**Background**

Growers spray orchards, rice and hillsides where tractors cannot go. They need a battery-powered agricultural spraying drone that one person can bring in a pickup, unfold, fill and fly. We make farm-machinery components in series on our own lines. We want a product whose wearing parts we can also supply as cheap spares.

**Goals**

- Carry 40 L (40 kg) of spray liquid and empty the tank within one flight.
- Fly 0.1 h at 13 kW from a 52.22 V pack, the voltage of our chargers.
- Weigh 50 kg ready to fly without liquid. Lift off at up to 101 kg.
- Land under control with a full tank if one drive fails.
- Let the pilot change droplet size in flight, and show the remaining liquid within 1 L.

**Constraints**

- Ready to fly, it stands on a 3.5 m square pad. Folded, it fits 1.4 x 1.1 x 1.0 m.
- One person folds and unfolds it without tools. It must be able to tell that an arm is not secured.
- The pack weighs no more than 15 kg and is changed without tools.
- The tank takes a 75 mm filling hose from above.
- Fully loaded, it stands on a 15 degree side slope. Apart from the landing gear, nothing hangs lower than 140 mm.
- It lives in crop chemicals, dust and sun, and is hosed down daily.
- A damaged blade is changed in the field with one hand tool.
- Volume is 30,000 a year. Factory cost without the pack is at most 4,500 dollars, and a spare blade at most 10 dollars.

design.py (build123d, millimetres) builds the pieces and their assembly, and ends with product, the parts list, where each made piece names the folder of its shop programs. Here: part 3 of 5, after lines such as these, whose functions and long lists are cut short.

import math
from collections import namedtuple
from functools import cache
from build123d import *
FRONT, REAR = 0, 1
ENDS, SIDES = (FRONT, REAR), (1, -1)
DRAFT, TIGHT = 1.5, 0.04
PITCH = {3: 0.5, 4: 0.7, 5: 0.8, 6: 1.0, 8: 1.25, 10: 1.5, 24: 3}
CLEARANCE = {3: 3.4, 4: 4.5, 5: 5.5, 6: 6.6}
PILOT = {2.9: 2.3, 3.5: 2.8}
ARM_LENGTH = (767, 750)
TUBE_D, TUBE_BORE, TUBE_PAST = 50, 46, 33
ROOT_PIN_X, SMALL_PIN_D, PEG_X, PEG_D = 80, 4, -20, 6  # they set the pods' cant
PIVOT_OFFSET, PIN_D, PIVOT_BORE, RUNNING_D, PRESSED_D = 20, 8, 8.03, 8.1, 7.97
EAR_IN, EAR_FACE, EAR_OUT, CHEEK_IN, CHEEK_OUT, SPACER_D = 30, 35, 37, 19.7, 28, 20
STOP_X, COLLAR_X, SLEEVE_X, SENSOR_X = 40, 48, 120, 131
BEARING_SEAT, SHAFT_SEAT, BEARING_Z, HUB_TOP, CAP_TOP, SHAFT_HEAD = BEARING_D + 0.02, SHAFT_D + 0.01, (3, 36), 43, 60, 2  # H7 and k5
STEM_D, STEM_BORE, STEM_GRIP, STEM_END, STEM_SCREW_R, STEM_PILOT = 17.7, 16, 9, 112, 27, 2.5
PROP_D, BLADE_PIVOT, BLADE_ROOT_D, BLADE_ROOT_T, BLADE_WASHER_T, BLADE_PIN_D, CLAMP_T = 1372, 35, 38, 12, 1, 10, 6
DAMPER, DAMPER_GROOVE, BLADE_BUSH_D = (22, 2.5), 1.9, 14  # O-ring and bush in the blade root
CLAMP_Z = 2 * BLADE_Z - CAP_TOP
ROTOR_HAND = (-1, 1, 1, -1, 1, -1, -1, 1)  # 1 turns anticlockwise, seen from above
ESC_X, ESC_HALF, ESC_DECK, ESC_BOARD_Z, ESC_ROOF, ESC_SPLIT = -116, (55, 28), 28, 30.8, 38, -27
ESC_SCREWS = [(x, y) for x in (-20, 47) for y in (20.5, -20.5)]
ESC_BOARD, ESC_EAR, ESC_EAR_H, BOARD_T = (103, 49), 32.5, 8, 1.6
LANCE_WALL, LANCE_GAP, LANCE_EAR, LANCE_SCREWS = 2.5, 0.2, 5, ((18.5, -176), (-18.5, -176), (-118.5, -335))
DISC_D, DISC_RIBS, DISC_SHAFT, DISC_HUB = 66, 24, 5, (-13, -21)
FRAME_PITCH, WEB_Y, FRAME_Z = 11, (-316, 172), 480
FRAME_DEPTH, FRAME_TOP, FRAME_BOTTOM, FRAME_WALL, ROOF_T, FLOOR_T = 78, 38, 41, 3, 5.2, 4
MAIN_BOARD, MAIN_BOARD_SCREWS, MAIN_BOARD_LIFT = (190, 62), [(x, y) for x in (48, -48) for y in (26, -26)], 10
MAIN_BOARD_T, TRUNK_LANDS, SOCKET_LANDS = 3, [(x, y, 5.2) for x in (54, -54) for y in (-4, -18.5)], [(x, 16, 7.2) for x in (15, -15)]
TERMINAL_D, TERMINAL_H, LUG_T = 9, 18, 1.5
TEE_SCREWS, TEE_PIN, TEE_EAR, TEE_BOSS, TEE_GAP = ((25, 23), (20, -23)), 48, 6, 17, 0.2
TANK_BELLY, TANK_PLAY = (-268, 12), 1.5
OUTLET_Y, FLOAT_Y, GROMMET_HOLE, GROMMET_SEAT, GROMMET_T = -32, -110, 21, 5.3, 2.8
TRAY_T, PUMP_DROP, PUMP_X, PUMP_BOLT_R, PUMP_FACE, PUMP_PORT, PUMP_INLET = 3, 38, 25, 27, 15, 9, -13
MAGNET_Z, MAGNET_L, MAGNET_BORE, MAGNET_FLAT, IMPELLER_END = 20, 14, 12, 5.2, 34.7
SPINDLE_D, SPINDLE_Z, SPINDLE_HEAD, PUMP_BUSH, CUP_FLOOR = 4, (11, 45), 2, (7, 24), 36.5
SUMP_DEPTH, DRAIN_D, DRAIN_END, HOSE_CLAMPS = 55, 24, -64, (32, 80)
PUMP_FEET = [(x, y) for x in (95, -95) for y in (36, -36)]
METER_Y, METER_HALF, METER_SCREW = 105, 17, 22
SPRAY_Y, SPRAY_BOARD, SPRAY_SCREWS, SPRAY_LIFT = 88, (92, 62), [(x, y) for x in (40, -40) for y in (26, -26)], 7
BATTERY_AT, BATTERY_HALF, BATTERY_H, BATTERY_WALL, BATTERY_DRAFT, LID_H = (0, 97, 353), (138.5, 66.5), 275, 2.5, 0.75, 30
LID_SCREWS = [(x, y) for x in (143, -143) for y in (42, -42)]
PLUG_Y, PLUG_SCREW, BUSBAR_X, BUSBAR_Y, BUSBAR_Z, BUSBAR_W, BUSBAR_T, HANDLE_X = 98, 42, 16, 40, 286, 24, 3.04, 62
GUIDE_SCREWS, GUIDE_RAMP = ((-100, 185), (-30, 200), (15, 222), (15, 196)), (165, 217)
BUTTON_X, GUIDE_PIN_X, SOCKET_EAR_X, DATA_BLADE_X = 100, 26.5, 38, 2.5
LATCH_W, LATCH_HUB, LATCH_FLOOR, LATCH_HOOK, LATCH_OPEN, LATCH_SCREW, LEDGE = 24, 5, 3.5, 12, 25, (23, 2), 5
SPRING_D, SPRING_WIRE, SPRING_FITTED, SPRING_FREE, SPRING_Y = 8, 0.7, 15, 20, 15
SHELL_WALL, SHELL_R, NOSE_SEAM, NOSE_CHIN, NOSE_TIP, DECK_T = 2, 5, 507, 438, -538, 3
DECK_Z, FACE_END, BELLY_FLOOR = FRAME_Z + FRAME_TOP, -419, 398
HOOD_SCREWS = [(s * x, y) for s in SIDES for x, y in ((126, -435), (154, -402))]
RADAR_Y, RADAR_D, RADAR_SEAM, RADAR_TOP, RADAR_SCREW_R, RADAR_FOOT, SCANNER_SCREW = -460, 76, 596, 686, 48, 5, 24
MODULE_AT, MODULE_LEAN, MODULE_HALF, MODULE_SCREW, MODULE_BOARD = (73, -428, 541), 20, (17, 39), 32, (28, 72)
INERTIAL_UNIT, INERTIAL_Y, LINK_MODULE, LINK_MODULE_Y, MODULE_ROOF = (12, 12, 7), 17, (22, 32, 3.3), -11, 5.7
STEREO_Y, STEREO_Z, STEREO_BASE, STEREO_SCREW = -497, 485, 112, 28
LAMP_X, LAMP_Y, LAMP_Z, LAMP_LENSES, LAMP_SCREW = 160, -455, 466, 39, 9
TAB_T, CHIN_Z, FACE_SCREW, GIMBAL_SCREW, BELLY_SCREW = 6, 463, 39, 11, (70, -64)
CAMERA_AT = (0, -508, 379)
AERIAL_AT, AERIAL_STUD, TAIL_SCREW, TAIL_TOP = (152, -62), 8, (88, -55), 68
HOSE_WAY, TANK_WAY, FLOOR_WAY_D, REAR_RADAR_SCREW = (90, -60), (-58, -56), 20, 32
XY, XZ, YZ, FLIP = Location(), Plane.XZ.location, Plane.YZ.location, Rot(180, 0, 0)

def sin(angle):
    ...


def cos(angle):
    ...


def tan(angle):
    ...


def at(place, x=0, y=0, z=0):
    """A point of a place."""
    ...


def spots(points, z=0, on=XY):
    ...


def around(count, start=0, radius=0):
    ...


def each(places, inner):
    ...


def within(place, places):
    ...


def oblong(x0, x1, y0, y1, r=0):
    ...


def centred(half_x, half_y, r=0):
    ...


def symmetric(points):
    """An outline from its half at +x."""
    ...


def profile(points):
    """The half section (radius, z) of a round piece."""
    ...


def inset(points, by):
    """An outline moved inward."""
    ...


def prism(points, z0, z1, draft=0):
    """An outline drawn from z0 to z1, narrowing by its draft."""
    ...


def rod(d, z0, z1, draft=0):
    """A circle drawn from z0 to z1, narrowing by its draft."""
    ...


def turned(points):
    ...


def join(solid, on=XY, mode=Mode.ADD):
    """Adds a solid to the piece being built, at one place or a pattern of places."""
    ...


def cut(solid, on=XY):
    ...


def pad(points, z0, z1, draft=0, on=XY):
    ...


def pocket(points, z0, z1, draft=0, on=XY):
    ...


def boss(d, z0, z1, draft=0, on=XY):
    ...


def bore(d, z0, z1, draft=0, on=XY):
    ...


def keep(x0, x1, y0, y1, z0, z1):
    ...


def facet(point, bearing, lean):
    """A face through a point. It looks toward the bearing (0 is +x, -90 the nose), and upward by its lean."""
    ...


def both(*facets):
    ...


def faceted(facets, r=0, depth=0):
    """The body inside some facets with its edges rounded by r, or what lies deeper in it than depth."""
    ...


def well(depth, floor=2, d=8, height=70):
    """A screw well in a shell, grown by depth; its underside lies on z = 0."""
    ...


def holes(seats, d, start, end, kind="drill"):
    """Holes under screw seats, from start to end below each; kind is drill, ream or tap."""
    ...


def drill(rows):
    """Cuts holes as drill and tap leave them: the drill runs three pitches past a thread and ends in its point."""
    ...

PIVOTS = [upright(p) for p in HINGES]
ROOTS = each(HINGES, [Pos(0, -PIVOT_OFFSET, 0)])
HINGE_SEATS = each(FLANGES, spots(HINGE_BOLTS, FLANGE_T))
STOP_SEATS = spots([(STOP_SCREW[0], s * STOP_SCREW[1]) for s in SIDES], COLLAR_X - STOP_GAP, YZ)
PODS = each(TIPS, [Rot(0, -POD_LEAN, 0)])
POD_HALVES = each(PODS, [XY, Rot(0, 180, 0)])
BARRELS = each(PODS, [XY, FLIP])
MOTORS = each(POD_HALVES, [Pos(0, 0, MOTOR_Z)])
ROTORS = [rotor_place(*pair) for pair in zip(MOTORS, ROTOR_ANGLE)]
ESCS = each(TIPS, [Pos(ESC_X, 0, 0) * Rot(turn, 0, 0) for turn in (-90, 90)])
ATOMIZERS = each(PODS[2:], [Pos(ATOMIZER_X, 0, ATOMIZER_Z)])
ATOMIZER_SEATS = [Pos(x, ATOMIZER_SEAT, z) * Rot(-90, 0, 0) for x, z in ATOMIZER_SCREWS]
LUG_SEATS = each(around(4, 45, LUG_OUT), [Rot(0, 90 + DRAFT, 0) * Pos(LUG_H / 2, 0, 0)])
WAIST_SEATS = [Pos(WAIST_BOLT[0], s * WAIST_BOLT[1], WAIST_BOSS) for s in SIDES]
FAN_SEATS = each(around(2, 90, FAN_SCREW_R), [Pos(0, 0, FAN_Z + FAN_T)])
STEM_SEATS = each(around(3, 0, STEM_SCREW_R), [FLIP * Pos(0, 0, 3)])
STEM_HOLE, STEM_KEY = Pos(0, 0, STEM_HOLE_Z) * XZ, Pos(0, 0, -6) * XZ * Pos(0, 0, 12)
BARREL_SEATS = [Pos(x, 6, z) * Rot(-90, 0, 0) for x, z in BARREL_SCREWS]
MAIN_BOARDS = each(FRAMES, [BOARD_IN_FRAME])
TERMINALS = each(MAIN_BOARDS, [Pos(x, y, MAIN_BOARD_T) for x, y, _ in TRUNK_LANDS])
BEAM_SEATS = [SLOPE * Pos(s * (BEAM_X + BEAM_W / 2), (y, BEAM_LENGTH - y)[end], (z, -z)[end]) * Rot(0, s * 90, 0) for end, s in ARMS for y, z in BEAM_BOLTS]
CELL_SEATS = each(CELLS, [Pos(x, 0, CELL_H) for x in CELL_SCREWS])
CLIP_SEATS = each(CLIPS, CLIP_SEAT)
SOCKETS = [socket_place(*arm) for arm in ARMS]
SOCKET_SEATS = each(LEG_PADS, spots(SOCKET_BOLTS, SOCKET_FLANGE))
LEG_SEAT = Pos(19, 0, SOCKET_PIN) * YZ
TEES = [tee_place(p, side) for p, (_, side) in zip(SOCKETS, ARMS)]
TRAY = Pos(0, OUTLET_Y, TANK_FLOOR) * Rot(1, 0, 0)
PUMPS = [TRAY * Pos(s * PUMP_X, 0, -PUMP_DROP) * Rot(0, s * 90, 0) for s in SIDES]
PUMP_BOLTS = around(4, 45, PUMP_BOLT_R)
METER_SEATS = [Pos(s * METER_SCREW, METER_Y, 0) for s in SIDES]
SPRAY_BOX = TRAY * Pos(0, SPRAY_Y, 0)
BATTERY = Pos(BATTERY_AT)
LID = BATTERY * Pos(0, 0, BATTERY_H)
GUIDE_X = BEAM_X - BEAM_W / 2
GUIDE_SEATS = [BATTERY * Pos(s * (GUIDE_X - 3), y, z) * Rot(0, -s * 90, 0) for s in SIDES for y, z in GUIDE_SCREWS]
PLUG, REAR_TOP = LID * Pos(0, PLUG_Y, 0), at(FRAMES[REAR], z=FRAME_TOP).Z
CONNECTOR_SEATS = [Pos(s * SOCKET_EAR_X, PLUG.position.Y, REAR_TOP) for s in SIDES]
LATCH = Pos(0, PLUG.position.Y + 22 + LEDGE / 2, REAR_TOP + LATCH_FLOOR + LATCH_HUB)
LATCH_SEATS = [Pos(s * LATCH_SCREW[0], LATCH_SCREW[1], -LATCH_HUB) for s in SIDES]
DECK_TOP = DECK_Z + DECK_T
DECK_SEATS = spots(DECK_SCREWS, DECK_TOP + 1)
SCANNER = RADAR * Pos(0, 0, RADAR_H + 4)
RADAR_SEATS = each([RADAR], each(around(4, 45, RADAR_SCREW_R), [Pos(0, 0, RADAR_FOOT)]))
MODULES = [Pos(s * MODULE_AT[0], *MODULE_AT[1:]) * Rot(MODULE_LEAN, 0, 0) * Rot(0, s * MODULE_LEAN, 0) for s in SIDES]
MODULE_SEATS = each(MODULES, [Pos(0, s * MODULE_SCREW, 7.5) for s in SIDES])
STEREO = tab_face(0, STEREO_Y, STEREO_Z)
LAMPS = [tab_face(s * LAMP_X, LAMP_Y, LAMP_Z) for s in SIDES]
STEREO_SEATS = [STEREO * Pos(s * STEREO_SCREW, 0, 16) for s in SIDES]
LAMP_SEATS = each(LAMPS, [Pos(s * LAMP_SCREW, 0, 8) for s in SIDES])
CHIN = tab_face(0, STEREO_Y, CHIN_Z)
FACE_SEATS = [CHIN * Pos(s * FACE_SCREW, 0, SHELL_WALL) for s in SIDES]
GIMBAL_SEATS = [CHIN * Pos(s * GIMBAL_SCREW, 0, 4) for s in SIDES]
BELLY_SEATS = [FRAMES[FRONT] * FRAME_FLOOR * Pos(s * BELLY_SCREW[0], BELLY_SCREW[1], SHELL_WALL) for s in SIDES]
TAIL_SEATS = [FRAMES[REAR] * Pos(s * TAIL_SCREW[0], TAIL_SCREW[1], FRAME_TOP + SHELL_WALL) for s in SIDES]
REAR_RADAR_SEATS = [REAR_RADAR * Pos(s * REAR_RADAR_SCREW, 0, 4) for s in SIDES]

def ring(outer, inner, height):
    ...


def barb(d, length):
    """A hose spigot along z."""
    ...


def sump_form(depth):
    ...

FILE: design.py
def pump_tray_moulding():
    """Welded under the tank: a sump between the pumps, and a tail for the flow meter and the spray board."""
    outline = symmetric([(112, -46, 10), (112, 46, 10), (58, 52, 6), (54, 128, 8)])
    with BuildPart() as tray:
        pad(outline, 0, -8, 2)
        pocket(inset(outline, 2.5), -TRAY_T, -9, -2)
        pocket(oblong(-47, 47, 110, 140), -TRAY_T, -9, -2)  # the flow meter slides in here
        add(sump_form(0))
        boss(9, -1, -14, 1, spots(PUMP_FEET))
        boss(7, -1, SPRAY_LIFT, 1, spots(SPRAY_SCREWS, on=Pos(0, SPRAY_Y, 0)))
        boss(DRAIN_D + 6.4, 1 - SUMP_DEPTH, DRAIN_END, 1)
        cut(sump_form(3))
        bore(DRAIN_D - 3.2, 4 - SUMP_DEPTH, DRAIN_END, 0.5)
        bore(PILOT[3.5], -15, -1.5, on=spots(PUMP_FEET))
        bore(PILOT[2.9], -1.5, SPRAY_LIFT, on=spots(SPRAY_SCREWS, on=Pos(0, SPRAY_Y, 0)))
        bore(CLEARANCE[4], 1, -4, on=METER_SEATS)
    return tray.part


def pump_tray_holes():
    return holes(within(TRAY, PUMPS), GROMMET_HOLE, 5, 10) + holes([Pos(0, 0, DRAIN_END) * FLIP], DRAIN_D, 0, 18, "tap")


def make_pump_tray():
    with BuildPart() as tray:
        add(pump_tray_moulding())
        drill(pump_tray_holes())
    return tray.part


def make_tank_grommet():
    """Seals a 16 mm spigot in the tank's floor or the sump's wall."""
    r, face = GROMMET_HOLE / 2, GROMMET_T - GROMMET_SEAT
    with BuildPart() as grommet:
        revolve(profile([(7.6, -10), (r - 0.1, -10), (r + 0.6, -8.4), (r + 0.1, -8.4), (r + 0.1, -GROMMET_SEAT), (13, -GROMMET_SEAT), (13, face, 1), (7.6, face)]), Axis.Z)
    return grommet.part


def make_strainer():
    """Screws into the sump from below and plugs into the tank's outlet. Dirt stays inside it; unscrewed, it drains tank and sump."""
    floor, head = 3 - SUMP_DEPTH, DRAIN_END - 1.6
    with BuildPart() as strainer:
        revolve(profile([(6.5, 3), (7.4, 3), (8, 1.5), (8, -5), (10, -7), (10, floor), (DRAIN_D / 2, floor), (DRAIN_D / 2, head), (17, head), (17, head - 3, 1), (0, head - 3),
                         (0, floor), (8.6, floor), (8.6, -7.5), (6.5, -5.5)]), Axis.Z)
        pad(centred(16, 2, 1.5), head - 2, head - 11)
        pocket(oblong(7, 11, -2.2, 2.2), floor + 2, -9, on=around(8))
    return strainer.part


PUMP_OUTLET = Pos(0, 0, PUMP_PORT) * Rot(-90, 0, 0)


def pump_chamber():
    return turned([(0, -14), (5.4, -14), (5.7, 3), (19.6, 3, 1), (19.8, PUMP_FACE + 1), (0, PUMP_FACE + 1)])


def pump_outlet_core():
    return PUMP_OUTLET * rod(5.2, 15, 80, -0.5)


def make_pump_housing():
    """Inlet along the axis, outlet toward +y. A post on three vanes in the inlet stops the spindle's head."""
    with BuildPart() as housing:
        revolve(profile([(0, PUMP_INLET), (7.4, PUMP_INLET), (7.9, PUMP_INLET + 1), (8.1, 0), (23.2, 0, 2), (23.5, PUMP_PORT), (23.4, PUMP_FACE), (0, PUMP_FACE)]), Axis.Z)
        for z in (PUMP_PORT - 2, PUMP_FACE):
            pad(oblong(-7, 4.5, -4.5, 4.5, 4.2), PUMP_PORT, z, 1, PUMP_BOLTS)
        join(barb(8, 26), PUMP_OUTLET * Pos(0, 0, 15))
        cut(pump_chamber())
        cut(pump_outlet_core())
        pad(oblong(0, 6.5, -0.9, 0.9), PUMP_INLET, 2, 0.75, around(3, 270))
        boss(3.6, PUMP_INLET, SPINDLE_Z[0] - SPINDLE_HEAD, 0.75)
        bore(CLEARANCE[3], 0, 20, on=PUMP_BOLTS)
    return housing.part


def make_pump_cup():
    """Shuts the wet side off from the drive magnet; the spindle is pressed into its boss."""
    f, r, end = PUMP_FACE, (SPINDLE_D - TIGHT) / 2, SPINDLE_Z[1]
    with BuildPart() as cup:
        revolve(profile([(0, end), (r, end), (r, CUP_FLOOR + 0.4), (r + 0.4, CUP_FLOOR), (11, CUP_FLOOR), (11.2, f), (20.6, f), (20.65, f + 1.15), (22.75, f + 1.15), (22.8, f),
                         (31.5, f), (31.4, f + 3), (12.8, f + 3), (12.6, CUP_FLOOR + 2, 1), (4.3, CUP_FLOOR + 2, 1), (4.1, end + 1.6, 1), (0, end + 1.6)]), Axis.Z)
        bore(CLEARANCE[3], 0, 20, on=PUMP_BOLTS)
    return cup.part


def make_pump_spindle():
    """Its head takes the suction's thrust, and keeps the vanes off the housing."""
    r, (head, end) = SPINDLE_D / 2, SPINDLE_Z
    with BuildPart() as spindle:
        revolve(profile([(0, head - SPINDLE_HEAD), (3.4, head - SPINDLE_HEAD, 1), (3.4, head), (r, head), (r, end - 0.4), (r - 0.4, end), (0, end)]), Axis.Z)
    return spindle.part

def impeller_moulding():
    """The magnet sits on the hub's shoulder and drives it by a flat."""
    r, seat, end = MAGNET_BORE / 2, PUMP_BUSH[0] / 2 - 0.45, IMPELLER_END + 0.5
    with BuildPart() as impeller:
        revolve(profile([(seat, 11.5), (18, 11.5), (17.9, 13.5), (r + 0.9, 13.5), (r + 0.8, MAGNET_Z), (r, MAGNET_Z), (r - 0.15, end), (seat + 0.22, end)]), Axis.Z)
        pocket(oblong(MAGNET_FLAT, 7, -4, 4), MAGNET_Z, 36, -0.5)
        pad([(6, 0), (12, 1, 12), (16.2, 6.6), (15, 7.5), (11.3, 2.4, 10), (5.8, 1.5)], 11.5, 3.5, 0.75, around(6))
    return impeller.part


def impeller_holes():
    return holes([Pos(0, 0, IMPELLER_END + 0.5)], PUMP_BUSH[0] - 2 * TIGHT, 0, PUMP_BUSH[1] + 1, "ream")


def impeller_blank():
    with BuildPart() as impeller:
        add(impeller_moulding())
        drill(impeller_holes())
    return impeller.part


def make_impeller():
    """Runs on a carbon bush; its hub is hot-staked over the magnet."""
    with BuildPart() as impeller:
        add(impeller_blank())
        bore(MAGNET_BORE + 2, IMPELLER_END, 40)
        join(ring(MAGNET_BORE + 1.6, MAGNET_BORE - 3, IMPELLER_END - MAGNET_Z - MAGNET_L), Pos(0, 0, MAGNET_Z + MAGNET_L))
    return impeller.part


def make_impeller_magnet():
    with BuildPart() as magnet:
        add(ring(20, MAGNET_BORE, MAGNET_L))
        pad(oblong(MAGNET_FLAT, 7, -4, 4), 0, MAGNET_L)
    return magnet.part


def make_pump_motor():
    """Its foot faces +x."""
    face, foot = PUMP_FACE + 3, PUMP_FEET[0][0] - PUMP_X
    with BuildPart() as motor:
        revolve(profile([(21, face), (31.5, face), (31.5, face + 12), (27, face + 15), (27, 112), (29, 112), (29, 129, 4), (0, 129), (0, 110), (4.03, 110), (4.03, 52), (21, 52)]), Axis.Z)
        pad(oblong(26, 29, -1.2, 1.2), 82, 112, on=around(16, 11))
        pad(oblong(PUMP_DROP - 18, PUMP_DROP - 14, -42, 42), foot - 8, foot + 8)
        bore(4, 0, 30, on=[Pos(0, y, foot) * YZ for _, y in PUMP_FEET[:2]])
        bore(3, face, face + 10, on=PUMP_BOLTS)
    return motor.part


def make_pump_rotor():
    with BuildPart() as rotor:
        revolve(profile([(13.5, 20), (19, 20), (19, 51), (4, 51), (4, 110), (0, 110), (0, 48), (13.5, 48)]), Axis.Z)
    return rotor.part


def meter_ports():
    return [Pos(s * (PUMP_X + PUMP_PORT), 0, 0) * Rot(-90, 0, 0) for s in SIDES]


def make_flow_meter():
    top = PUMP_DROP - TRAY_T
    with BuildPart() as meter:
        pad(centred(46, METER_HALF, 5), -13, top)
        join(barb(8, METER_HALF + 14), each(meter_ports(), [FLIP]))
        for d, length in ((15, 10), (10, 12.5), (14, 14)):  # the arm hoses come out of these couplings by hand when the tank is lifted off
            boss(d, 0, METER_HALF + length, on=meter_ports())
        bore(5.4, -40, 40, on=meter_ports())
        bore(4, top, top - 10, on=[Pos(s * METER_SCREW, 0, 0) for s in SIDES])
    return meter.part


def make_hose_clamp():
    with BuildPart() as clamp:
        add(ring(12.9, 11.7, 5))
        pad(oblong(-2.2, 2.2, 6, 8.6, 0.8), 0, 5)
        pocket(oblong(-1.6, 1.6, 6.6, 8), 0, 5)
    return clamp.part


def make_float_switch():
    with BuildPart() as switch:
        revolve(profile([(0, -8), (15, -8, 2), (15, -GROMMET_T), (8, -GROMMET_T), (8, 4.7), (8.6, 4.7), (7.4, 8), (4, 8), (4, 10), (7.4, 10, 2), (7.4, 30, 2),
                         (4, 30), (4, 42), (0, 42)]), Axis.Z)
    return switch.part


def spray_cover_form(depth):
    x, y = SPRAY_BOARD[0] / 2 + 5, SPRAY_BOARD[1] / 2 + 5
    box = faceted([facet((0, 0, 30), 0, 90), facet((0, 0, -15), 0, -90), facet((0, y, 0), 90, 2), facet((0, -y, 0), -90, 2), *both(facet((x, 0, 0), 0, 2))], SHELL_R, depth)
    return box - [p * well(depth * 0.75, 1.5, 6) for p in spots(SPRAY_SCREWS, SPRAY_LIFT + BOARD_T)]


def spray_cover_mouths():
    """Openings for the plugs, at both sides and behind."""
    return [YZ * prism(symmetric([(21, -1), (20, 18, 3)]), -70, 70), XZ * prism(symmetric([(25, -1), (24, 19, 3)]), -70, 0)]


def make_spray_cover():
    with BuildPart() as cover:
        add(spray_cover_form(0))
        cut(spray_cover_form(SHELL_WALL))
        keep(-80, 80, -80, 80, 0, 50)
        add(spray_cover_mouths(), mode=Mode.SUBTRACT)
        bore(3.2, 0, 15, on=spots(SPRAY_SCREWS))
    return cover.part


# ---------------------------------------------------------------- battery


def make_battery_case():
    outline = centred(*BATTERY_HALF, 12)
    with BuildPart() as case:
        pad(outline, BATTERY_H, 0, BATTERY_DRAFT)
        pad(centred(6, 4.5, 4), BATTERY_H, BATTERY_H - 12, 1, spots(LID_SCREWS))
        pocket(inset(outline, BATTERY_WALL), BATTERY_H, BATTERY_WALL, BATTERY_DRAFT)
        bore(PILOT[3.5], BATTERY_H, BATTERY_H - 13, on=spots(LID_SCREWS))
    return case.part


def lid_form(depth):
    x, y = BATTERY_HALF
    return prism(inset(symmetric([(x, -y, 12), (x, y, 12), (53, y, 4), (53, PLUG_Y + 22, 8)]), depth), 0, LID_H - depth, 3)


def make_battery_lid():
    """Reaches over the rear frame, where the plug hangs from it and the latch holds it. Its rim and the plug's flange are bedded in sealant."""
    posts = spots([(s * PLUG_SCREW, PLUG_Y) for s in SIDES])
    with BuildPart() as lid:
        add(lid_form(0))
        fillet(lid.edges().group_by(Axis.Z)[-1], 3)
        pad(centred(6, 4.5, 4), 0, 3, 2, spots(LID_SCREWS))
        pad(oblong(-16, 16, PLUG_Y + 19, PLUG_Y + 22 + LEDGE, 2), 0, LEDGE, 2)  # for the latch
        cut(lid_form(BATTERY_WALL))
        pad(centred(0.9, BATTERY_HALF[1] - 2), LID_H - 1, 10, 0.5, spots([(s * HANDLE_X + x, 0) for s in SIDES for x in (6, -6)]))  # ribs under the handle
        boss(7.5, 4, LID_H - 1, -0.5, posts)
        bore(PILOT[3.5] + 0.1, 3, LID_H - 2, 0.5, posts)
        bore(3.9, -1, LID_H + 1, on=spots([*LID_SCREWS, *((s * HANDLE_X, 0) for s in SIDES)]))
        bore(15, 20, LID_H + 1, on=Pos(BUTTON_X, 0, 0))  # power button
    return lid.part


HANDLE_FEET = [Pos(s * HANDLE_X, 0, 0) * XZ for s in SIDES]


def handle_pilot():
    return rod(PILOT[3.5] + 0.1, 0, -14, 0.5)


def make_battery_handle():
    arch = symmetric([(HANDLE_X + 8, 0), (HANDLE_X + 6, 38, 16)])
    with BuildPart() as handle:
        pad(arch, 0, 10, 1)
        pocket(symmetric([(HANDLE_X - 8, -1), (HANDLE_X - 9, 26, 6)]), 0, 10, -1)
        pocket(oblong(21 - HANDLE_X, HANDLE_X - 21, 29, 35, 2), 1.5, 10, -1)
        for s in SIDES:
            pocket([(s * (HANDLE_X + x), y, r) for x, y, r in ((-5, 3, 2), (5, 3, 2), (3, 35, 13), (-18, 35, 2), (-18, 29, 2), (-6, 29, 9))], 2.7, 10, -1)
        mirror(about=Plane.XY)
        join(turned([(0, -1), (4, -1), (4, -14), (0, -17)]), HANDLE_FEET)
        cut(handle_pilot(), HANDLE_FEET)
    return handle.part


def make_cell_stack():
    with BuildPart() as stack:
        pad(centred(124, 55), BATTERY_WALL, 230)
        pad(centred(8.4, 58, 3), BATTERY_WALL, 235, on=[Pos(18 * k - 117, 0, 0) for k in range(14)])
        pad(centred(6, 20), 235, 245, on=[Pos(s * 117, 0, 0) for s in SIDES])
    return stack.part


def make_battery_manager():
    """Stands on the stack's two end tabs: heat sink, power button and two terminal posts."""
    posts = spots([(s * BUSBAR_X, BUSBAR_Y) for s in SIDES])
    with BuildPart() as manager:
        pad(centred(126, 54, 4), 245, 248)
        pad(oblong(-1.5, 1.5, -45, 20), 248, 266, on=[Pos(10 * k - 70, 0, 0) for k in range(15)])
        boss(14, 248, BATTERY_H + LID_H + 1, on=Pos(BUTTON_X, 0, 0))
        boss(22, 248, BATTERY_H + LID_H - BATTERY_WALL - 1.6, on=Pos(BUTTON_X, 0, 0))  # presses a gasket under the lid
        boss(16, 248, BUSBAR_Z, on=posts)
        bore(6, BUSBAR_Z - 12, BUSBAR_Z, on=posts)
    return manager.part


def make_busbar():
    with BuildPart() as bar:
        with BuildSketch():
            RectangleRounded(BUSBAR_W, PLUG_Y - BUSBAR_Y + 20, 3)
            with GridLocations(0, PLUG_Y - BUSBAR_Y, 1, 2):
                Circle(CLEARANCE[6] / 2, mode=Mode.SUBTRACT)
        extrude(amount=BUSBAR_T)
    return bar.part


def plug_blades():
    """Three for each pole, and between them two for the pack's data."""
    return [Pos(s * x, 0, 0) for s in SIDES for x in (DATA_BLADE_X, 9, 15, 21)]


def make_battery_plug():
    """Its origin lies in the lid's rim; its flange closes the overhang."""
    posts, top = spots([(s * BUSBAR_X, 0) for s in SIDES]), BUSBAR_Z - BATTERY_H
    with BuildPart() as plug:
        pad(oblong(-50.4, 50.4, -33, 19.4, 5.4), 0, 4, 3)
        pad(centred(30, 10, 3), 0, -24)
        pad(centred(1, 6), -24, -36, on=plug_blades())
        pad(centred(1, 6), -36, -38, 20, plug_blades())
        join(turned([(0, -24), (2.5, -24), (2.5, -41), (0.8, -46), (0, -46)]), around(2, 0, GUIDE_PIN_X))  # they centre it before the blades meet
        boss(16, 4, top, on=posts)
        bore(6, top - 12, top, on=posts)
        bore(3.9, -1, 5, on=spots([(s * PLUG_SCREW, 0) for s in SIDES]))
    return plug.part


def socket_ears():
    """On the drafted underside of the rear frame's roof."""
    z = REAR_TOP - ROOF_T + (PLUG.position.Y - WEB_Y[REAR]) * tan(1) - PLUG.position.Z
    return [Pos(s * SOCKET_EAR_X, 0, z) for s in SIDES]


def make_battery_socket():
    """A right-angle socket with sprung contacts on the power board, drawn round the plug's origin. Its ears are screwed to the frame, which takes the pack's knocks."""
    with BuildPart() as socket:
        pad(oblong(-31, 31, WEB_Y[REAR] + MAIN_BOARD_LIFT + MAIN_BOARD_T - PLUG.position.Y, 11), -24.5, -48)
        pad(centred(SOCKET_EAR_X + 4.5, 5, 3), -24.5, -30)
        boss(9, 1, -6, on=socket_ears())
        bore(12, 0, 3, on=each(socket_ears(), [Rot(1, 0, 0)]))
        bore(4, 1, -9, on=socket_ears())
        pocket(centred(1, 6.3), -24, -40, on=plug_blades())
        pocket(centred(1, 6.3), -26, -24, -25, plug_blades())
        cut(turned([(0, -24), (3.8, -24), (2.6, -26.5), (2.6, -47), (0, -47)]), around(2, 0, GUIDE_PIN_X))
    return socket.part


def make_battery_latch():
    """Turns about z; x points behind and y up. The hook stands straight over the pin, so that the pack's pull doesn't open it.

    The pack's ledge pushes the ramp aside on its way down; a thumb on the pad frees it. Toe and heel stop on the bracket's floor.
    """
    hub, hook, seat = LATCH_HUB, LATCH_HOOK, SPRING_FITTED - LATCH_HUB
    heel = (9 * sin(LATCH_OPEN) - hub) / cos(LATCH_OPEN)
    with BuildPart() as latch:
        pad([(-8, -hub), (-5, -hub), (-3, -4.4), (2, -4.4, 2), (9, heel), (7.6, 3, 2), (7.6, seat, 1), (20, seat, 1), (20, seat + 3, 1), (6.5, seat + 3, 1), (4.6, 17, 1.5),
             (8.6, 26.5, 2), (20, 26.5, 1), (20, 30, 1), (5.6, 30, 3), (-2, hook + 1.5), (-2, hook), (3.4, hook), (3.4, 4.6, 1), (-4.5, 4.6, 3.5), (-4.5, -2, 1), (-8, -2, 1)],
            0, LATCH_W / 2, 0.5)
        pad(oblong(SPRING_Y - 2, SPRING_Y + 2, seat - 2.5, seat + 1, 1), 0, 2, 1)
        bore(SMALL_PIN_D + 0.2, 0, LATCH_W, -0.5)
        mirror(about=Plane.XY)
    return latch.part


def latch_bracket_casting():
    with BuildPart() as bracket:
        pad(symmetric([(29, -9, 4), (29, 9, 4), (8, 21, 4)]), -LATCH_HUB - LATCH_FLOOR, -LATCH_HUB, 3)
        for s in SIDES:
            pad(oblong(s * (LATCH_W / 2 + 0.2), s * (LATCH_W / 2 + 4.4), -6, 6, 1.5), -LATCH_HUB, LATCH_HUB, DRAFT)
        boss(5.6, -LATCH_HUB, 2.5 - LATCH_HUB, 10, Pos(0, SPRING_Y, 0))
    return bracket.part


def latch_bracket_holes():
    return holes(LATCH_SEATS, CLEARANCE[4], 0, LATCH_FLOOR + 1) + holes([YZ * Pos(0, 0, LATCH_W / 2 + 5)], SMALL_PIN_D - 0.03, 0, LATCH_W + 10, "ream")


def make_latch_bracket():
    with BuildPart() as bracket:
        add(latch_bracket_casting())
        drill(latch_bracket_holes())
    return bracket.part


def make_latch_spring():
    return ring(SPRING_D, SPRING_D - 2 * SPRING_WIRE, SPRING_FITTED)


def make_left_battery_guide():
    """A braced frame that hangs from a side beam; the battery slides down between its ribs on to the ledge. z points outward."""
    y, top, stop = BATTERY_HALF[1] + 1, 236, TANK_BELLY[1] + TANK_PLAY - BATTERY_AT[1]
    knee, mouth = GUIDE_RAMP
    beside = lambda axis, z: BATTERY_HALF[axis] + 0.3 - (BATTERY_H - z) * tan(BATTERY_DRAFT)
    with BuildPart() as guide:
        pad([(-y - 4, -4, 3), (y + 7, -4, 3), (y + 7, top, 3), (-112, top - 32, 5), (-112, 172, 5), (-y - 4, 95, 8)], 0, -3, 3)
        for s in SIDES:
            pad(oblong(s * 22, s * 25, -1, mouth - 2), -2, -30, 1)
        pocket([(-5, -40), *((z, beside(0, z) - GUIDE_X) for z in (-5, knee)), (mouth, -3), (mouth, -40)], -30, 30, on=YZ)  # the ribs follow the case's taper, under a ramp
        for s, high, flare in ((1, top - 3, 4.5), (-1, top - 28, 6)):
            pad([(s * (beside(1, z) + t), z) for z, t in ((-3, 0), (-3, 3.2), (high - 14, 3.2), (high, flare + 3.2), (high, flare + 1), (high - 14, 0))], -2, -36, 1)
        pad(oblong(stop - 0.6, stop + 2.8, 175, 205), -2, -40, 1)  # stop behind the tank
        pad(oblong(stop + 1, -y, 188.5, 191.5), -2, -34, 1)
        pad(oblong(-97.5, -94.5, 191, 204), -2, -12, 1)  # stop beside the tank
        pad(oblong(-y - 3, y + 3, -3.8, 0.2), -2, -42, 0.5)
        for window in (oblong(-17, 17, 12, 80, 5), oblong(-17, 17, 92, 172, 5), oblong(31, y - 7, 12, 172, 5), oblong(7 - y, -31, 12, 172, 5), [(-102, 172, 2), (-y - 7, 172, 2), (-y - 7, 118, 2)]):
            pocket(window, 1, -4, -3)
        bore(CLEARANCE[3], 1, -4, on=spots(GUIDE_SCREWS))
    return guide.part


def make_right_battery_guide():
    with BuildPart() as guide:
        add(make_left_battery_guide())
        mirror(about=Plane.XY, mode=Mode.REPLACE)
    return guide.part


# ---------------------------------------------------------------- nose


def pedestal(module, depth):
    """A hollow wedge on the deck; an electronics module leans on its top."""
    outline = [(*tuple(at(module, x, y))[:2], r) for x, y, r in centred(*MODULE_HALF, 5)]
    body = prism(inset(outline, depth - 1), DECK_Z - depth, 570, DRAFT)
    return body.split(Plane(module).offset(-1.4 * depth), keep=Keep.BOTTOM)


@cache
def nose_deck_casting():
    """Carries radar, modules, cameras and lamps ahead of the front frame."""
    outline = symmetric([(20, RADAR_Y - 47, 20), (47, STEREO_Y - 1, 4), (54, -471, 6), (96, -471, 6), (101, -446, 4), (143, -446, 3), (145, LAMP_Y - 1, 2), (175, LAMP_Y - 1, 2),
                         (169, -321, 5), (139, -321, 5), (139, -424, 5), (99, -424, 5), (97, -371, 6)])
    with BuildPart() as deck:
        pad(outline, DECK_Z, DECK_TOP, 1)
        pad(oblong(-46, 46, STEREO_Y, STEREO_Y + TAB_T), DECK_Z, CHIN_Z - 7, 1)
        for s in SIDES:
            pad(oblong(s * LAMP_X - 14, s * LAMP_X + 14, LAMP_Y, LAMP_Y + TAB_T), DECK_Z, LAMP_Z - 8, 1)
            pad(oblong(s * 160, s * 164, LAMP_Y + 2, -398), DECK_Z, DECK_Z - 12, 2)
            pad(oblong(s * 41, s * 44.5, STEREO_Y + 2, -398), DECK_Z, DECK_Z - 12, 2)
        boss(9, -2, 0, 3, DECK_SEATS)
        boss(8, DECK_Z, DECK_Z - 1.5, 3, spots(HOOD_SCREWS))
        for module in MODULES:
            add(pedestal(module, 0))
            cut(pedestal(module, 2.5))
            pocket([(*tuple(at(module, x, y, -1))[:2], r) for x, y, r in centred(12, 26, 2)], DECK_Z, 570, -0.5)
        bore(26, DECK_Z, DECK_TOP, -3, Pos(0, RADAR_Y, 0))
    return deck.part


def nose_deck_holes():
    rows = holes(DECK_SEATS, CLEARANCE[4], 0, 5) + holes(spots(HOOD_SCREWS, DECK_TOP), 4, 0, 6, "tap") + holes(RADAR_SEATS, 3, RADAR_FOOT, RADAR_FOOT + 4.5, "tap")
    rows += holes(MODULE_SEATS, 3, 7.5, 12.5, "tap") + holes(STEREO_SEATS, 3, 16, 22, "tap") + holes(LAMP_SEATS, 3, 8, 13.5, "tap")
    return rows + holes(FACE_SEATS, 4, SHELL_WALL, 8, "tap") + holes(GIMBAL_SEATS, 3, 4, 9.5, "tap")


def make_nose_deck():
    with BuildPart() as deck:
        add(nose_deck_casting())
        drill(nose_deck_holes())
    return deck.part


def make_module_case():
    """A finned lid over the avionics or the radio board."""
    outline, screws = centred(*MODULE_HALF, 4), spots([(0, s * MODULE_SCREW) for s in SIDES])
    with BuildPart() as case:
        pad(outline, 0, 7.5, 3)
        pad([(-13, 3), (0, -1), (13, 3), (13, 5), (0, 1), (-13, 5)], 7.5, 14, 2, [Pos(0, 5.5 * k - 26, 0) for k in range(10)])
        pocket(inset(outline, 1.8), 0, MODULE_ROOF, 3)
        boss(6.6, BOARD_T, 6, -3, screws)
        bore(3.2, 0, 8, -2, screws)
    return case.part


def make_radar_motor():
    with BuildPart() as motor:
        boss(58, 0, 2)
        boss(38, 2, 16)
        bore(6.06, 4, 17)
        bore(3.2, 0, 3, on=around(2, 0, SCANNER_SCREW))
    return motor.part


def make_radar_array():
    with BuildPart() as array:
        boss(6, 4, 19)
        boss(38, 18, 20)
        pad(centred(31, 6, 2), 20, 80)
    return array.part


def make_stereo_bar():
    lenses = spots([(s * STEREO_BASE / 2, 0) for s in SIDES])
    with BuildPart() as bar:
        with BuildSketch():
            SlotCenterToCenter(STEREO_BASE, 26)
        extrude(amount=19)
        fillet(bar.edges().group_by(Axis.Z)[-1], 2)
        join(turned([(0, 18), (10, 18), (10, 24, 1), (7.5, 24), (7.5, 31), (5.5, 31), (4, 29.5), (0, 30)]), lenses)
        bore(CLEARANCE[3], 0, -17, on=within(STEREO, STEREO_SEATS))
        bore(7, 0, 4, on=within(STEREO, STEREO_SEATS))
        cut(ring(4.2, 3.2, 1), spots([(0, 9), (0, -9), (39, 0), (-39, 0)], 18))  # the sunk heads of its own screws
    return bar.part


def lamp_lenses():
    return spots([(0, s * LAMP_LENSES / 2) for s in SIDES], 25)


def make_headlamp():
    with BuildPart() as lamp:
        pad(centred(18.5, 36, 8), 0, 30)
        chamfer(lamp.edges().group_by(Axis.Z)[-1], 3)
        pocket(centred(13.5, 31, 4), 30, 29.2, 20)
        bore(18.1, 0, 6, on=lamp_lenses())
        bore(CLEARANCE[3], 0, -9, on=within(LAMPS[0], LAMP_SEATS[:2]))
        bore(6.2, 0, 25, on=within(LAMPS[0], LAMP_SEATS[:2]))
    return lamp.part


def make_headlamp_optic():
    with BuildPart() as optic:
        revolve(profile([(0, 0), (9, 0), (9, 6, 4), (0, 6)]), Axis.Z)
    return optic.part


def make_gimbal():
    """Column, yoke and tilt motor, round the camera's axis (x)."""
    mount = Pos(CAMERA_AT).inverse() * CHIN
    with BuildPart() as gimbal:
        pad([(8, 74, 2), (10, 58, 4), (26, 22), (46, 22), (50, 74, 3)], -22, 22, on=YZ)
        pad(oblong(-17, 17, -14, 6, 3), 0, 4, on=mount)
        pad([(22, -4, 3), (22, 26, 3), (44, 26, 6), (40, -4, 6)], -45, 21, on=YZ)
        for x0, x1 in ((-45, -17), (17, 21)):
            pad([(-18, -22, 16), (-18, 15, 16), (30, 26), (36, -4)], x0, x1, on=YZ)
        bore(6.06, -30, 20, on=YZ)
        bore(CLEARANCE[3], 1, -5, on=within(Pos(CAMERA_AT), GIMBAL_SEATS))
    return gimbal.part


def make_camera():
    with BuildPart() as camera:
        pad(centred(16, 14, 5), -13, 20, on=XZ)
        pocket(centred(13.5, 11.5, 3), 20, 19.3, 20, XZ)
        cut(turned([(0, 18.5), (6, 17.5), (10, 20), (0, 20)]), XZ)
        boss(6, -30, 20, on=YZ)
    return camera.part


def make_position_aerial():
    with BuildPart() as aerial:
        revolve(profile([(0, -AERIAL_STUD), (4, -AERIAL_STUD), (4, 0), (13, 0), (13, 36), (18, 40), (17, 76, 3), (0, 76)]), Axis.Z)
    return aerial.part


def make_rear_radar():
    with BuildPart() as radar:
        pad(centred(REAR_RADAR_SCREW + 7, 12, 4), 0, 4)
        pad([(-12, 3), (12, 3), (22, 50, 5), (20, 74, 5), (-26, 74, 8), (-26, 22, 5)], -25, 25, on=YZ)
        bore(CLEARANCE[4], 0, 5, on=around(2, 0, REAR_RADAR_SCREW))
    return radar.part


# ---------------------------------------------------------------- standard parts

HEADS = {"ISO4762": {3: (5.5, 3, 2.5), 4: (7, 4, 3), 5: (8.5, 5, 4), 6: (10, 6, 5)}, "ISO7380": {3: (5.7, 1.65, 2), 4: (7.6, 2.2, 2.5), 5: (9.5, 2.75, 3)},
         "TAPPING": {2.9: (5.5, 2.4, 0), 3.5: (6.6, 2.9, 0)}}  # across, high, key


def key_socket(size, top, depth):
    pocket([(size / 2 / cos(30) * cos(60 * k), size / 2 / cos(30) * sin(60 * k)) for k in range(6)], top + 1, top - depth)


def set_screw(d, length):
    with BuildPart() as part:
        revolve(profile([(0, -length), (0.38 * d, -length), (d / 2, 0.12 * d - length), (d / 2, 0), (0, 0)]), Axis.Z)
        key_socket(d / 2, 0, d / 2)
    return part.part


def make_disc_nut():
    """ISO 10511 M4."""
    with BuildPart() as nut:
        with BuildSketch():
            RegularPolygon(3.5, 6, major_radius=False)
        extrude(amount=3.2)
        boss(6.6, 3.2, 5, 15)
        bore(4, 0, 5)
    return nut.part


@cache
def screw(standard, d, length):
    if standard == "ISO4026":
        return set_screw(d, length)
    head, high, key = HEADS[standard][d]
    crown = [(head / 2, 0.9 * high), (0.45 * head, high)] if standard == "ISO4762" else [(head / 2, 0.3 * high), (0.42 * head, 0.7 * high), (0.25 * head, high)]
    point = [(0.39 * d, -length), (d / 2, 0.12 * d - length)] if key else [(0.1 * d, -length), (d / 2, 0.8 * d - length)]
    with BuildPart() as part:
        revolve(profile([(0, -length), *point, (d / 2, 0), (head / 2, 0), *crown, (0, high)]), Axis.Z)
        if key:
            key_socket(key, high, 0.55 * high)
        else:
            pocket(centred(0.5 * d, 0.35), high + 1, high / 2, on=[XY, Rot(0, 0, 90)])
    return part.part


def make_blade_screw():
    """ISO 7379, shoulder 10 x 20 with M8."""
    shoulder = CAP_TOP - CLAMP_Z - CLAMP_T
    with BuildPart() as part:
        revolve(profile([(0, shoulder - 13), (3.3, shoulder - 13), (4, shoulder - 12.3), (4, shoulder), (4.99, shoulder), (4.99, 0), (8, 0), (8, 6.4), (7.4, 7), (0, 7)]), Axis.Z)
        key_socket(5, 7, 4)
    return part.part


def dowel(length, d=PIN_D):
    with BuildPart() as pin:
        boss(d, 0, length)
        chamfer(pin.edges().filter_by(GeomType.CIRCLE), d / 10)
    return pin.part


def o_ring(inner, cord):
    with BuildPart() as seal:
        Torus((inner + cord) / 2, cord / 2)
    return seal.part


# Machine screws carry a dry thread-locking patch
SCREWS = {  # standard, diameter, length, seats
    "Beam screw": ("ISO4762", 6, 10, BEAM_SEATS),
    "Hinge screw": ("ISO4762", 6, 14, HINGE_SEATS),
    "Stop screw": ("ISO4026", 5, 8, each(ROOTS, STOP_SEATS)),
    "Clip screw": ("ISO7380", 3, 8, CLIP_SEATS),
    "Guide screw": ("ISO7380", 3, 6, GUIDE_SEATS),
    "Load cell screw": ("ISO4762", 4, 16, CELL_SEATS),
    "Board screw": ("ISO4762", 3, 8, each(MAIN_BOARDS, spots(MAIN_BOARD_SCREWS, MAIN_BOARD_T))),
    "Lug screw": ("ISO4762", 5, 10, each(TERMINALS, [Pos(0, 0, TERMINAL_H + LUG_T)])),
    "Connector screw": ("ISO4762", 4, 12, CONNECTOR_SEATS),
    "Latch screw": ("ISO4762", 4, 8, each([LATCH], LATCH_SEATS)),
    "Socket screw": ("ISO4762", 5, 12, SOCKET_SEATS),
    "Leg screw": ("ISO7380", 5, 40, each(SOCKETS, [LEG_SEAT])),
    "Tee screw": ("TAPPING", 3.5, 16, each(TEES, spots(TEE_SCREWS, TEE_EAR))),
    "Crossbar screw": ("TAPPING", 3.5, 38, each(TEES, [Pos(TEE_PIN, 0, TEE_BOSS)])),
    "Pivot screw": ("ISO7380", 5, 12, each(PIVOTS, [FLIP * Pos(0, 0, EAR_OUT + 1.2)])),
    "Waist screw": ("ISO4762", 4, 20, each(POD_HALVES, WAIST_SEATS)),
    "Motor screw": ("ISO7380", 5, 12, each(MOTORS, LUG_SEATS)),
    "Fan screw": ("ISO7380", 3, 8, each(ROTORS, FAN_SEATS)),
    "Stem screw": ("ISO7380", 3, 8, each(MOTORS[1::2], STEM_SEATS)),
    "Stem key screw": ("ISO4026", 3, 4, each(MOTORS[1::2], [STEM_KEY])),
    "Aerial screw": ("ISO4026", 4, 6, each(MOTORS[1:4:2], [STEM_HOLE * Pos(0, 0, STEM_BORE / 2 + 6)])),
    "Tray screw": ("TAPPING", 2.9, 16, each(ESCS, [Pos(0, ESC_EAR, ESC_EAR_H)])),
    "Controller screw": ("TAPPING", 2.9, 16, each(ESCS, spots(ESC_SCREWS, ESC_ROOF))),
    "Barrel screw": ("TAPPING", 2.9, 16, each(BARRELS, BARREL_SEATS)),
    "Lance screw": ("TAPPING", 2.9, 13, each(PODS[2:], spots(LANCE_SCREWS, LANCE_EAR, XZ))),
    "Atomizer screw": ("ISO7380", 3, 10, each(ATOMIZERS, ATOMIZER_SEATS)),
    "Deck screw": ("ISO4762", 4, 8, DECK_SEATS),
    "Radar screw": ("ISO7380", 3, 8, RADAR_SEATS),
    "Scanner screw": ("TAPPING", 2.9, 9.5, each([SCANNER * Pos(0, 0, 2)], around(2, 0, SCANNER_SCREW))),
    "Module screw": ("ISO7380", 3, 12, MODULE_SEATS),
    "Stereo screw": ("ISO4762", 3, 20, STEREO_SEATS),
    "Lamp screw": ("ISO4762", 3, 12, LAMP_SEATS),
    "Gimbal screw": ("ISO4762", 3, 8, GIMBAL_SEATS),
    "Shell screw": ("ISO4762", 4, 6, spots(HOOD_SCREWS, DECK_TOP + SHELL_WALL) + FACE_SEATS + BELLY_SEATS + TAIL_SEATS),
    "Rear radar screw": ("ISO4762", 4, 8, REAR_RADAR_SEATS),
    "Pump screw": ("ISO4762", 3, 20, each(PUMPS, each(PUMP_BOLTS, [Pos(0, 0, PUMP_PORT - 2) * FLIP]))),
    "Pump foot screw": ("TAPPING", 3.5, 13, each(spots(PUMP_FEET, -18, TRAY), [FLIP])),
    "Meter screw": ("ISO7380", 4, 10, each([TRAY], METER_SEATS)),
    "Spray cover screw": ("TAPPING", 2.9, 9.5, spots(SPRAY_SCREWS, SPRAY_LIFT + BOARD_T + 1.5, SPRAY_BOX)),
    "Busbar screw": ("ISO4762", 6, 12, [BATTERY * Pos(s * BUSBAR_X, y, BUSBAR_Z + BUSBAR_T) for s in SIDES for y in (BUSBAR_Y, PLUG_Y)]),
    "Battery screw": ("TAPPING", 3.5, 13, [*(LID * Pos(s * HANDLE_X, 0, LID_H - BATTERY_WALL) * FLIP for s in SIDES),
                                           *(LID * Pos(s * PLUG_SCREW, PLUG_Y, 0) * FLIP for s in SIDES), *spots(LID_SCREWS, 3, LID)]),
}


def copies(piece, places, shift=XY):
    return [place * shift * piece for place in places]


def screws(name):
    *size, seats = SCREWS[name]
    return copies(screw(*size), seats)


# ---------------------------------------------------------------- the product

ARM_NAMES = ("front left", "front right", "rear left", "rear right")
ROTOR_NAMES = [f"{arm} {level} rotor" for arm in ARM_NAMES for level in ("upper", "lower")]
BLADE_NAMES = [f"{rotor[:-6]} blade {k}" for rotor in ROTOR_NAMES for k in "AB"]
SIDE_NAMES, MAIN_BOARD_COPIES = ("left", "right"), ("Distribution board-1", "Power board-1")
UP, DOWN, AHEAD, BEHIND = Vector(0, 0, 1), Vector(0, 0, -1), Vector(0, -1, 0), Vector(0, 1, 0)


def one(piece, k=0):
    return f"{piece}-{k + 1}"


def some(piece, k, count):
    return [one(piece, count * k + n) for n in range(count)]

def blade_copy(b, shot="blade"):
    hand = ROTOR_HAND[b // 2]
    return one(f"{('Left', 'Right')[hand > 0]}-hand {shot}", 2 * ROTOR_HAND[:b // 2].count(hand) + b % 2)


def tapped(d, seats, depth):
    return [{"male": False, "d": d, "pitch": PITCH[d], "from": at(p), "to": at(p, z=-depth)} for p in seats]


def pieces():
    black, grey, dark, coated = "#1b1c1e plastic", "#a9adb2 plastic", "#37393c plastic", "#1f2022 paint"
    made = {
        ("aluminium A380", coated): ("Front frame", "Rear frame", "Front hinge bracket", "Rear hinge bracket", "Arm root", "Front left socket", "Front right socket",
                                     "Rear left socket", "Rear right socket", "Motor base", "Bell cap", "Blade clamp", "Controller case", "Nose deck", "Module case", "Lock lever",
                                     "Latch bracket"),
        ("aluminium A380", "aluminium"): ("Motor bracket", "Stem cap"),
        ("aluminium 6061-T6", "black anodised"): ("Left beam", "Right beam", "Landing loop", "Front crossbar", "Rear crossbar"),
        ("aluminium 6061-T6", "aluminium"): ("Bearing spacer",),
        ("stainless steel 304", "stainless steel"): ("Lock link", "Motor shaft", "Stem", "Latch spring"),
        ("stainless steel 420", "stainless steel"): ("Pivot pin",),
        ("stainless steel 316", "stainless steel"): ("Feed pipe",),
        ("mild steel S235", "#35373a paint"): ("Bell ring",),
        ("copper", "copper"): ("Busbar",),
        ("PA6-GF30", dark): ("Right-hand blade", "Left-hand blade", "Right-hand blade core", "Left-hand blade core"),
        ("PA6-GF30", black): ("Fan disc", "Controller tray", "Lance body", "Lance cover", "Tee cap", "Tee body", "Left battery guide", "Right battery guide", "Battery handle",
                              "Battery latch"),
        ("PA6", black): ("Lock catch",),
        ("PP-GF30", black): ("Pump housing", "Pump cup", "Impeller"),
        ("PP", "#26282a plastic"): ("Barrel half", "Spray cover"),
        ("PP", "#55524f plastic"): ("Tank cap",),
        ("HDPE", "#f1f0ea plastic"): ("Tank", "Filler collar"),
        ("HDPE", black): ("Pump tray",),
        ("acetal (POM)", "#ddd5b8 plastic"): ("Blade washer", "Pivot spacer"),
        ("acetal (POM)", black): ("Atomizer disc",),
        ("TPU", black): ("Low arm clip", "High arm clip", "Cable bush"),
        ("ASA", grey): ("Nose hood", "Nose face", "Tail cover", "Radome"),
        ("ASA", "#6d7175 plastic"): ("Radar base",),
        ("ASA", dark): ("Nose belly",),
        ("PC-ABS V0", "#8d9094 plastic"): ("Battery case", "Battery lid"),
        ("FR4", "green"): ("Controller board", "Power board", "Distribution board", "Avionics board", "Radio board", "Spray board"),
    }
    table = {name: {"folder": name.lower().replace(" ", "_").replace("-", "_"), "material": material, "finish": finish} for (material, finish), names in made.items() for name in names}
    for name, colour in (("Red lens", "#d8232a"), ("Green lens", "#12a565")):
        table[name] = {"folder": "lamp_lens", "material": "PC", "finish": f"{colour} plastic"}
    motor, cell = "frameless outrunner motor 100 x 33, 36 slots, 42 poles, 48 rpm/V, 52 V 4000 W", "bar load cell 50 kg with swivel pad"
    pump, atomizer = "brushless magnetic-drive pump motor 52 V 150 W, 12000 rpm, with driver", "sealed brushless atomizer motor 52 V 80 W with driver"
    radar, camera, lamp = "phased-array radar on its scanning motor 12 V 12 W", "FPV camera on a tilt servo 12 V 3 W, video by coax", "twin LED headlamp 12 V 6 W"
    contacts = "60 V 400 A (650 A for 30 s), with guide pins and two data contacts"
    bought = {  # name, finish, grams
        **{f"{arm.capitalize()} tube": (f"carbon fibre tube 50 x 46 x {ARM_LENGTH[a // 2] - COLLAR_X + TUBE_PAST}, insulating outer ply, pierced, {arm}", "#2a2b2d plastic", 340) for a, arm in enumerate(ARM_NAMES)},
        "Lock sensor": ("two-wire inductive proximity switch 10 to 30 V, 4 mm range, potted", black, 3), "Thermal pad": ("silicone thermal gap pad 16 x 39 x 1, 6 W/mK", "#7d8791 plastic", 2),
        "Pump hose": ("rubber FKM hose 7 x 12 x 58", "black rubber", 6), "Tie mount": ("self-adhesive stand-off cable tie mount, nylon", black, 2),
        "Floor grommet": ("push-in grommet for a 20 hole, rubber EPDM", "black rubber", 1), "Stator": (motor, "copper", 850), "Magnet ring": (motor, "nickel", 190),
        "Circlip": ("circlip DIN 471 25 x 1.2, stainless", "stainless steel", 2), "Blade screw": ("shoulder screw ISO 7379 10 x 20 M8, stainless", "stainless steel", 27),
        "Pivot washer": ("washer ISO 7093 M5, stainless", "stainless steel", 1.5), "Rod aerial": ("rod antenna 2.4 and 5.8 GHz", black, 27),
        "Position aerial": ("RTK helix antenna with M8 stud", grey, 45), "Valve": ("solenoid valve 12 V 3 W, barb inlet, 8 mm push-in outlet", black, 85),
        "Atomizer motor": (atomizer, black, 170), "Atomizer shaft": (atomizer, "stainless steel", 8), "Pump motor": (pump, black, 330), "Pump rotor": (pump, "steel", 110),
        "Impeller magnet": ("encapsulated four-pole ring magnet 20 x 12 x 14 with D bore", black, 16), "Tank grommet": ("grommet 16 x 21, rubber FKM", "black rubber", 3),
        "Vent valve": ("duckbill valve 10.6 x 12, rubber EPDM", "black rubber", 0.5), "Stem bush": ("high-speed polymer plain bush 18 x 20 x 10", "#ddd5b8 plastic", 1),
        "Cap gasket": ("flat gasket 106 x 90 x 2, rubber EPDM", "black rubber", 3), "Strainer": ("PP screw-in strainer M24, 20 x 45, 50 mesh", black, 14),
        "Drain gasket": ("flat gasket 31 x 24 x 2, rubber FKM", "black rubber", 1), "Button gasket": ("flat gasket 22 x 14 x 2, rubber EPDM", "black rubber", 0.5),
        "Pump spindle": ("ground alumina pump spindle 4 x 34 with thrust head", "white plastic", 2), "Pump bush": ("carbon plain bush 4 x 7 x 24", black, 1),
        "Thrust washer": ("alumina thrust washer 4 x 9 x 1", "white plastic", 0.2), "Hose clamp": ("one-ear hose clamp 13.3 x 5, stainless", "stainless steel", 1),
        "Blade bush": ("sintered bronze plain bush ISO 2795 10 x 14 x 12", "bronze", 6), "Link pin": ("hardened dowel pin 8 x 70, martensitic stainless", "stainless steel", 27),
        "Flow meter": ("two-channel electromagnetic flow meter 12 V 1 W, 8 mm push-in outlets", black, 170), "Float switch": ("PP reed float switch with a barbed 16 mm stem", black, 16),
        "Load cell": (cell, "aluminium", 40), "Load pad": (cell, "aluminium", 4), "Cell stack": ("14 lithium pouch cells 3.73 V 30 Ah, welded in series", "aluminium", 10200),
        "Battery manager": ("BMS protection module 14S 400 A (650 A for 30 s) with thermistor, fuse, precharge, sealed power switch and CAN gauge", dark, 560),
        "Battery plug": (f"blade connector plug {contacts}", black, 120), "Battery socket": (f"blade connector socket {contacts}", black, 90),
        "Trunk terminal": ("solder-in power terminal M5, 9 x 18, tinned brass, 150 A", "nickel", 8),
        "Inertial unit": ("six-axis inertial module on a weighted gel mount, 3.3 V, I2C", black, 4),
        "Link module": ("radio link module 2.4 and 5.8 GHz, 1 W into two aerials, with video encoder, 5 V 5 W", "nickel", 7),
        "Link pad": ("silicone thermal gap pad 22 x 32 x 1, 6 W/mK", "#7d8791 plastic", 2),
        "Radar motor": (radar, dark, 110), "Radar array": (radar, "#2f6b3c plastic", 120), "Gimbal": (camera, dark, 120), "Camera": (camera, black, 35),
        "Stereo bar": ("stereo camera module 12 V 3 W with depth processor, obstacle data by CAN", black, 95), "Headlamp": (lamp, black, 70), "Headlamp optic": (lamp, "chrome", 2), "Rear radar": ("rear and downward radar 12 V 4 W", dark, 190),
    }
    table |= {name: {"bought": what, "finish": finish, "grams": grams} for name, (what, finish, grams) in bought.items()}
    standard = {name: f"{kind} {'M' * (kind != 'TAPPING')}{d}x{length}" for name, (kind, d, length, _) in SCREWS.items()}
    standard |= {"Bearing outer ring": "BEARING 6805", "Bearing inner ring": "BEARING 6805", "Lever pin": "ISO2338 8x26", "Disc nut": "ISO10511 M4",
                 "Root pin": "ISO2338 4x6", "Latch pin": "ISO2338 4x32"}
    table |= {name: {"bought": what, "finish": "stainless steel"} for name, what in standard.items()}
    table["Pump seal"] = {"bought": "ORING 42x1.5", "material": "rubber FKM"}
    table["Blade damper"] = {"bought": "ORING {}x{}".format(*DAMPER), "material": "rubber EPDM"}
    for material, names in {"rubber FKM": ("Tank grommet", "Pump hose", "Drain gasket"), "rubber EPDM": ("Cap gasket", "Button gasket", "Vent valve", "Floor grommet"), "silicone": ("Thermal pad", "Link pad")}.items():
        for name in names:
            table[name]["material"] = material
    table["Circlip"]["flexible"] = True
    table["Blade screw"]["threads"] = [{"male": True, "d": 8, "pitch": PITCH[8], "from": [0, 0, -20], "to": [0, 0, -33]}]
    table["Position aerial"]["threads"] = [{"male": True, "d": 8, "pitch": PITCH[8], "from": [0, 0, 0], "to": [0, 0, -AERIAL_STUD]}]
    table["Atomizer shaft"]["threads"] = [{"male": True, "d": 4, "pitch": PITCH[4], "from": [0, 0, DISC_HUB[1] + 0.5], "to": [0, 0, DISC_HUB[1] - 5.5]}]
    table["Atomizer motor"]["threads"] = tapped(3, each(ATOMIZER_SEATS, [Pos(0, 0, -4)]), 7)
    table["Rod aerial"]["threads"] = tapped(4, [STEM_HOLE * Pos(0, 0, STEM_D / 2 + 5)], 5)
    table["Pump motor"]["threads"] = tapped(3, each(PUMP_BOLTS, [Pos(0, 0, PUMP_FACE + 3) * FLIP]), 10)
    table["Flow meter"]["threads"] = tapped(4, [Pos(s * METER_SCREW, 0, PUMP_DROP - TRAY_T) for s in SIDES], 10)
    table["Strainer"]["threads"] = [{"male": True, "d": DRAIN_D, "pitch": PITCH[DRAIN_D], "from": [0, 0, DRAIN_END - 1.6], "to": [0, 0, 3 - SUMP_DEPTH]}]
    table["Trunk terminal"]["threads"] = tapped(5, [Pos(0, 0, TERMINAL_H)], 11)
    table["Battery socket"]["threads"] = tapped(4, socket_ears(), 9)
    table["Battery manager"]["threads"] = tapped(6, [Pos(s * BUSBAR_X, BUSBAR_Y, BUSBAR_Z) for s in SIDES], 12)
    table["Battery plug"]["threads"] = tapped(6, [Pos(s * BUSBAR_X, 0, BUSBAR_Z - BATTERY_H) for s in SIDES], 12)
    return table


def tube_copy(arm):
    return one(f"{ARM_NAMES[arm].capitalize()} tube")


def bracket_copy(arm):
    return one(("Front hinge bracket", "Rear hinge bracket")[arm // 2], arm % 2)


def clip_copy(arm):
    return one(("Low arm clip", "High arm clip")[arm // 2], arm % 2)


def lens_copy(m):
    return one(("Red lens", "Green lens")[m // 4], m % 4)


def bodies():
    on_arm = {"Arm root": 1, "Stop screw": 2, "Cable bush": 1, "Lock sensor": 1, "Thermal pad": 2, "Pivot spacer": 2, "Motor bracket": 2, "Waist screw": 4, "Motor base": 2,
              "Stator": 2, "Bearing outer ring": 4, "Motor screw": 8, "Stem cap": 1, "Stem": 1, "Stem screw": 3, "Controller tray": 2, "Tray screw": 2, "Controller board": 2,
              "Controller case": 2, "Controller screw": 8, "Barrel half": 2, "Barrel screw": 4, "Root pin": 1, "Lock catch": 1, "Stem key screw": 1}
    on_lance = {"Valve": 1, "Feed pipe": 1, "Lance body": 1, "Lance cover": 1, "Lance screw": 3, "Atomizer motor": 1, "Atomizer screw": 4}
    on_rotor = {"Bell cap": 1, "Bell ring": 1, "Magnet ring": 1, "Motor shaft": 1, "Bearing inner ring": 2, "Circlip": 1, "Fan disc": 1, "Fan screw": 2,
                "Blade clamp": 1, "Blade screw": 2, "Blade washer": 4, "Bearing spacer": 1}
    listed = lambda counts, k: [copy for piece, count in counts.items() for copy in some(piece, k, count)]
    table = {"frame": ["Front frame-1"]}
    for a, arm in enumerate(ARM_NAMES):
        table[f"{arm} arm"] = [*listed(on_arm, a), tube_copy(a), lens_copy(2 * a), lens_copy(2 * a + 1), *(listed(on_lance, a - 2) if a > 1 else [one("Rod aerial", a), one("Aerial screw", a)])]
        table[f"{arm} link"] = [one("Lock link", a)]
        table[f"{arm} lever"] = [one("Lock lever", a), one("Lever pin", a)]
    table |= {rotor: listed(on_rotor, m) + [one("Stem bush", m // 2)] * (m % 2) for m, rotor in enumerate(ROTOR_NAMES)}
    table |= {name: [blade_copy(b), blade_copy(b, "blade core"), one("Blade bush", b), one("Blade damper", b)] for b, name in enumerate(BLADE_NAMES)}
    for k, side in enumerate(SIDE_NAMES):
        table[f"{side} atomizer"] = [one("Atomizer shaft", k), one("Atomizer disc", k), one("Disc nut", k)]
        table[f"{side} pump"] = [one("Pump rotor", k), one("Impeller", k), one("Impeller magnet", k), one("Pump bush", k)]
    in_battery = {"Battery case": 1, "Battery lid": 1, "Battery handle": 1, "Cell stack": 1, "Battery manager": 1, "Busbar": 2, "Busbar screw": 4, "Battery plug": 1, "Battery screw": 8,
                  "Button gasket": 1}
    table["battery latch"] = ["Battery latch-1"]
    return table | {"radar": ["Radar array-1"], "camera": ["Camera-1"], "cap": ["Tank cap-1", "Cap gasket-1", "Vent valve-1"], "battery": listed(in_battery, 0)}
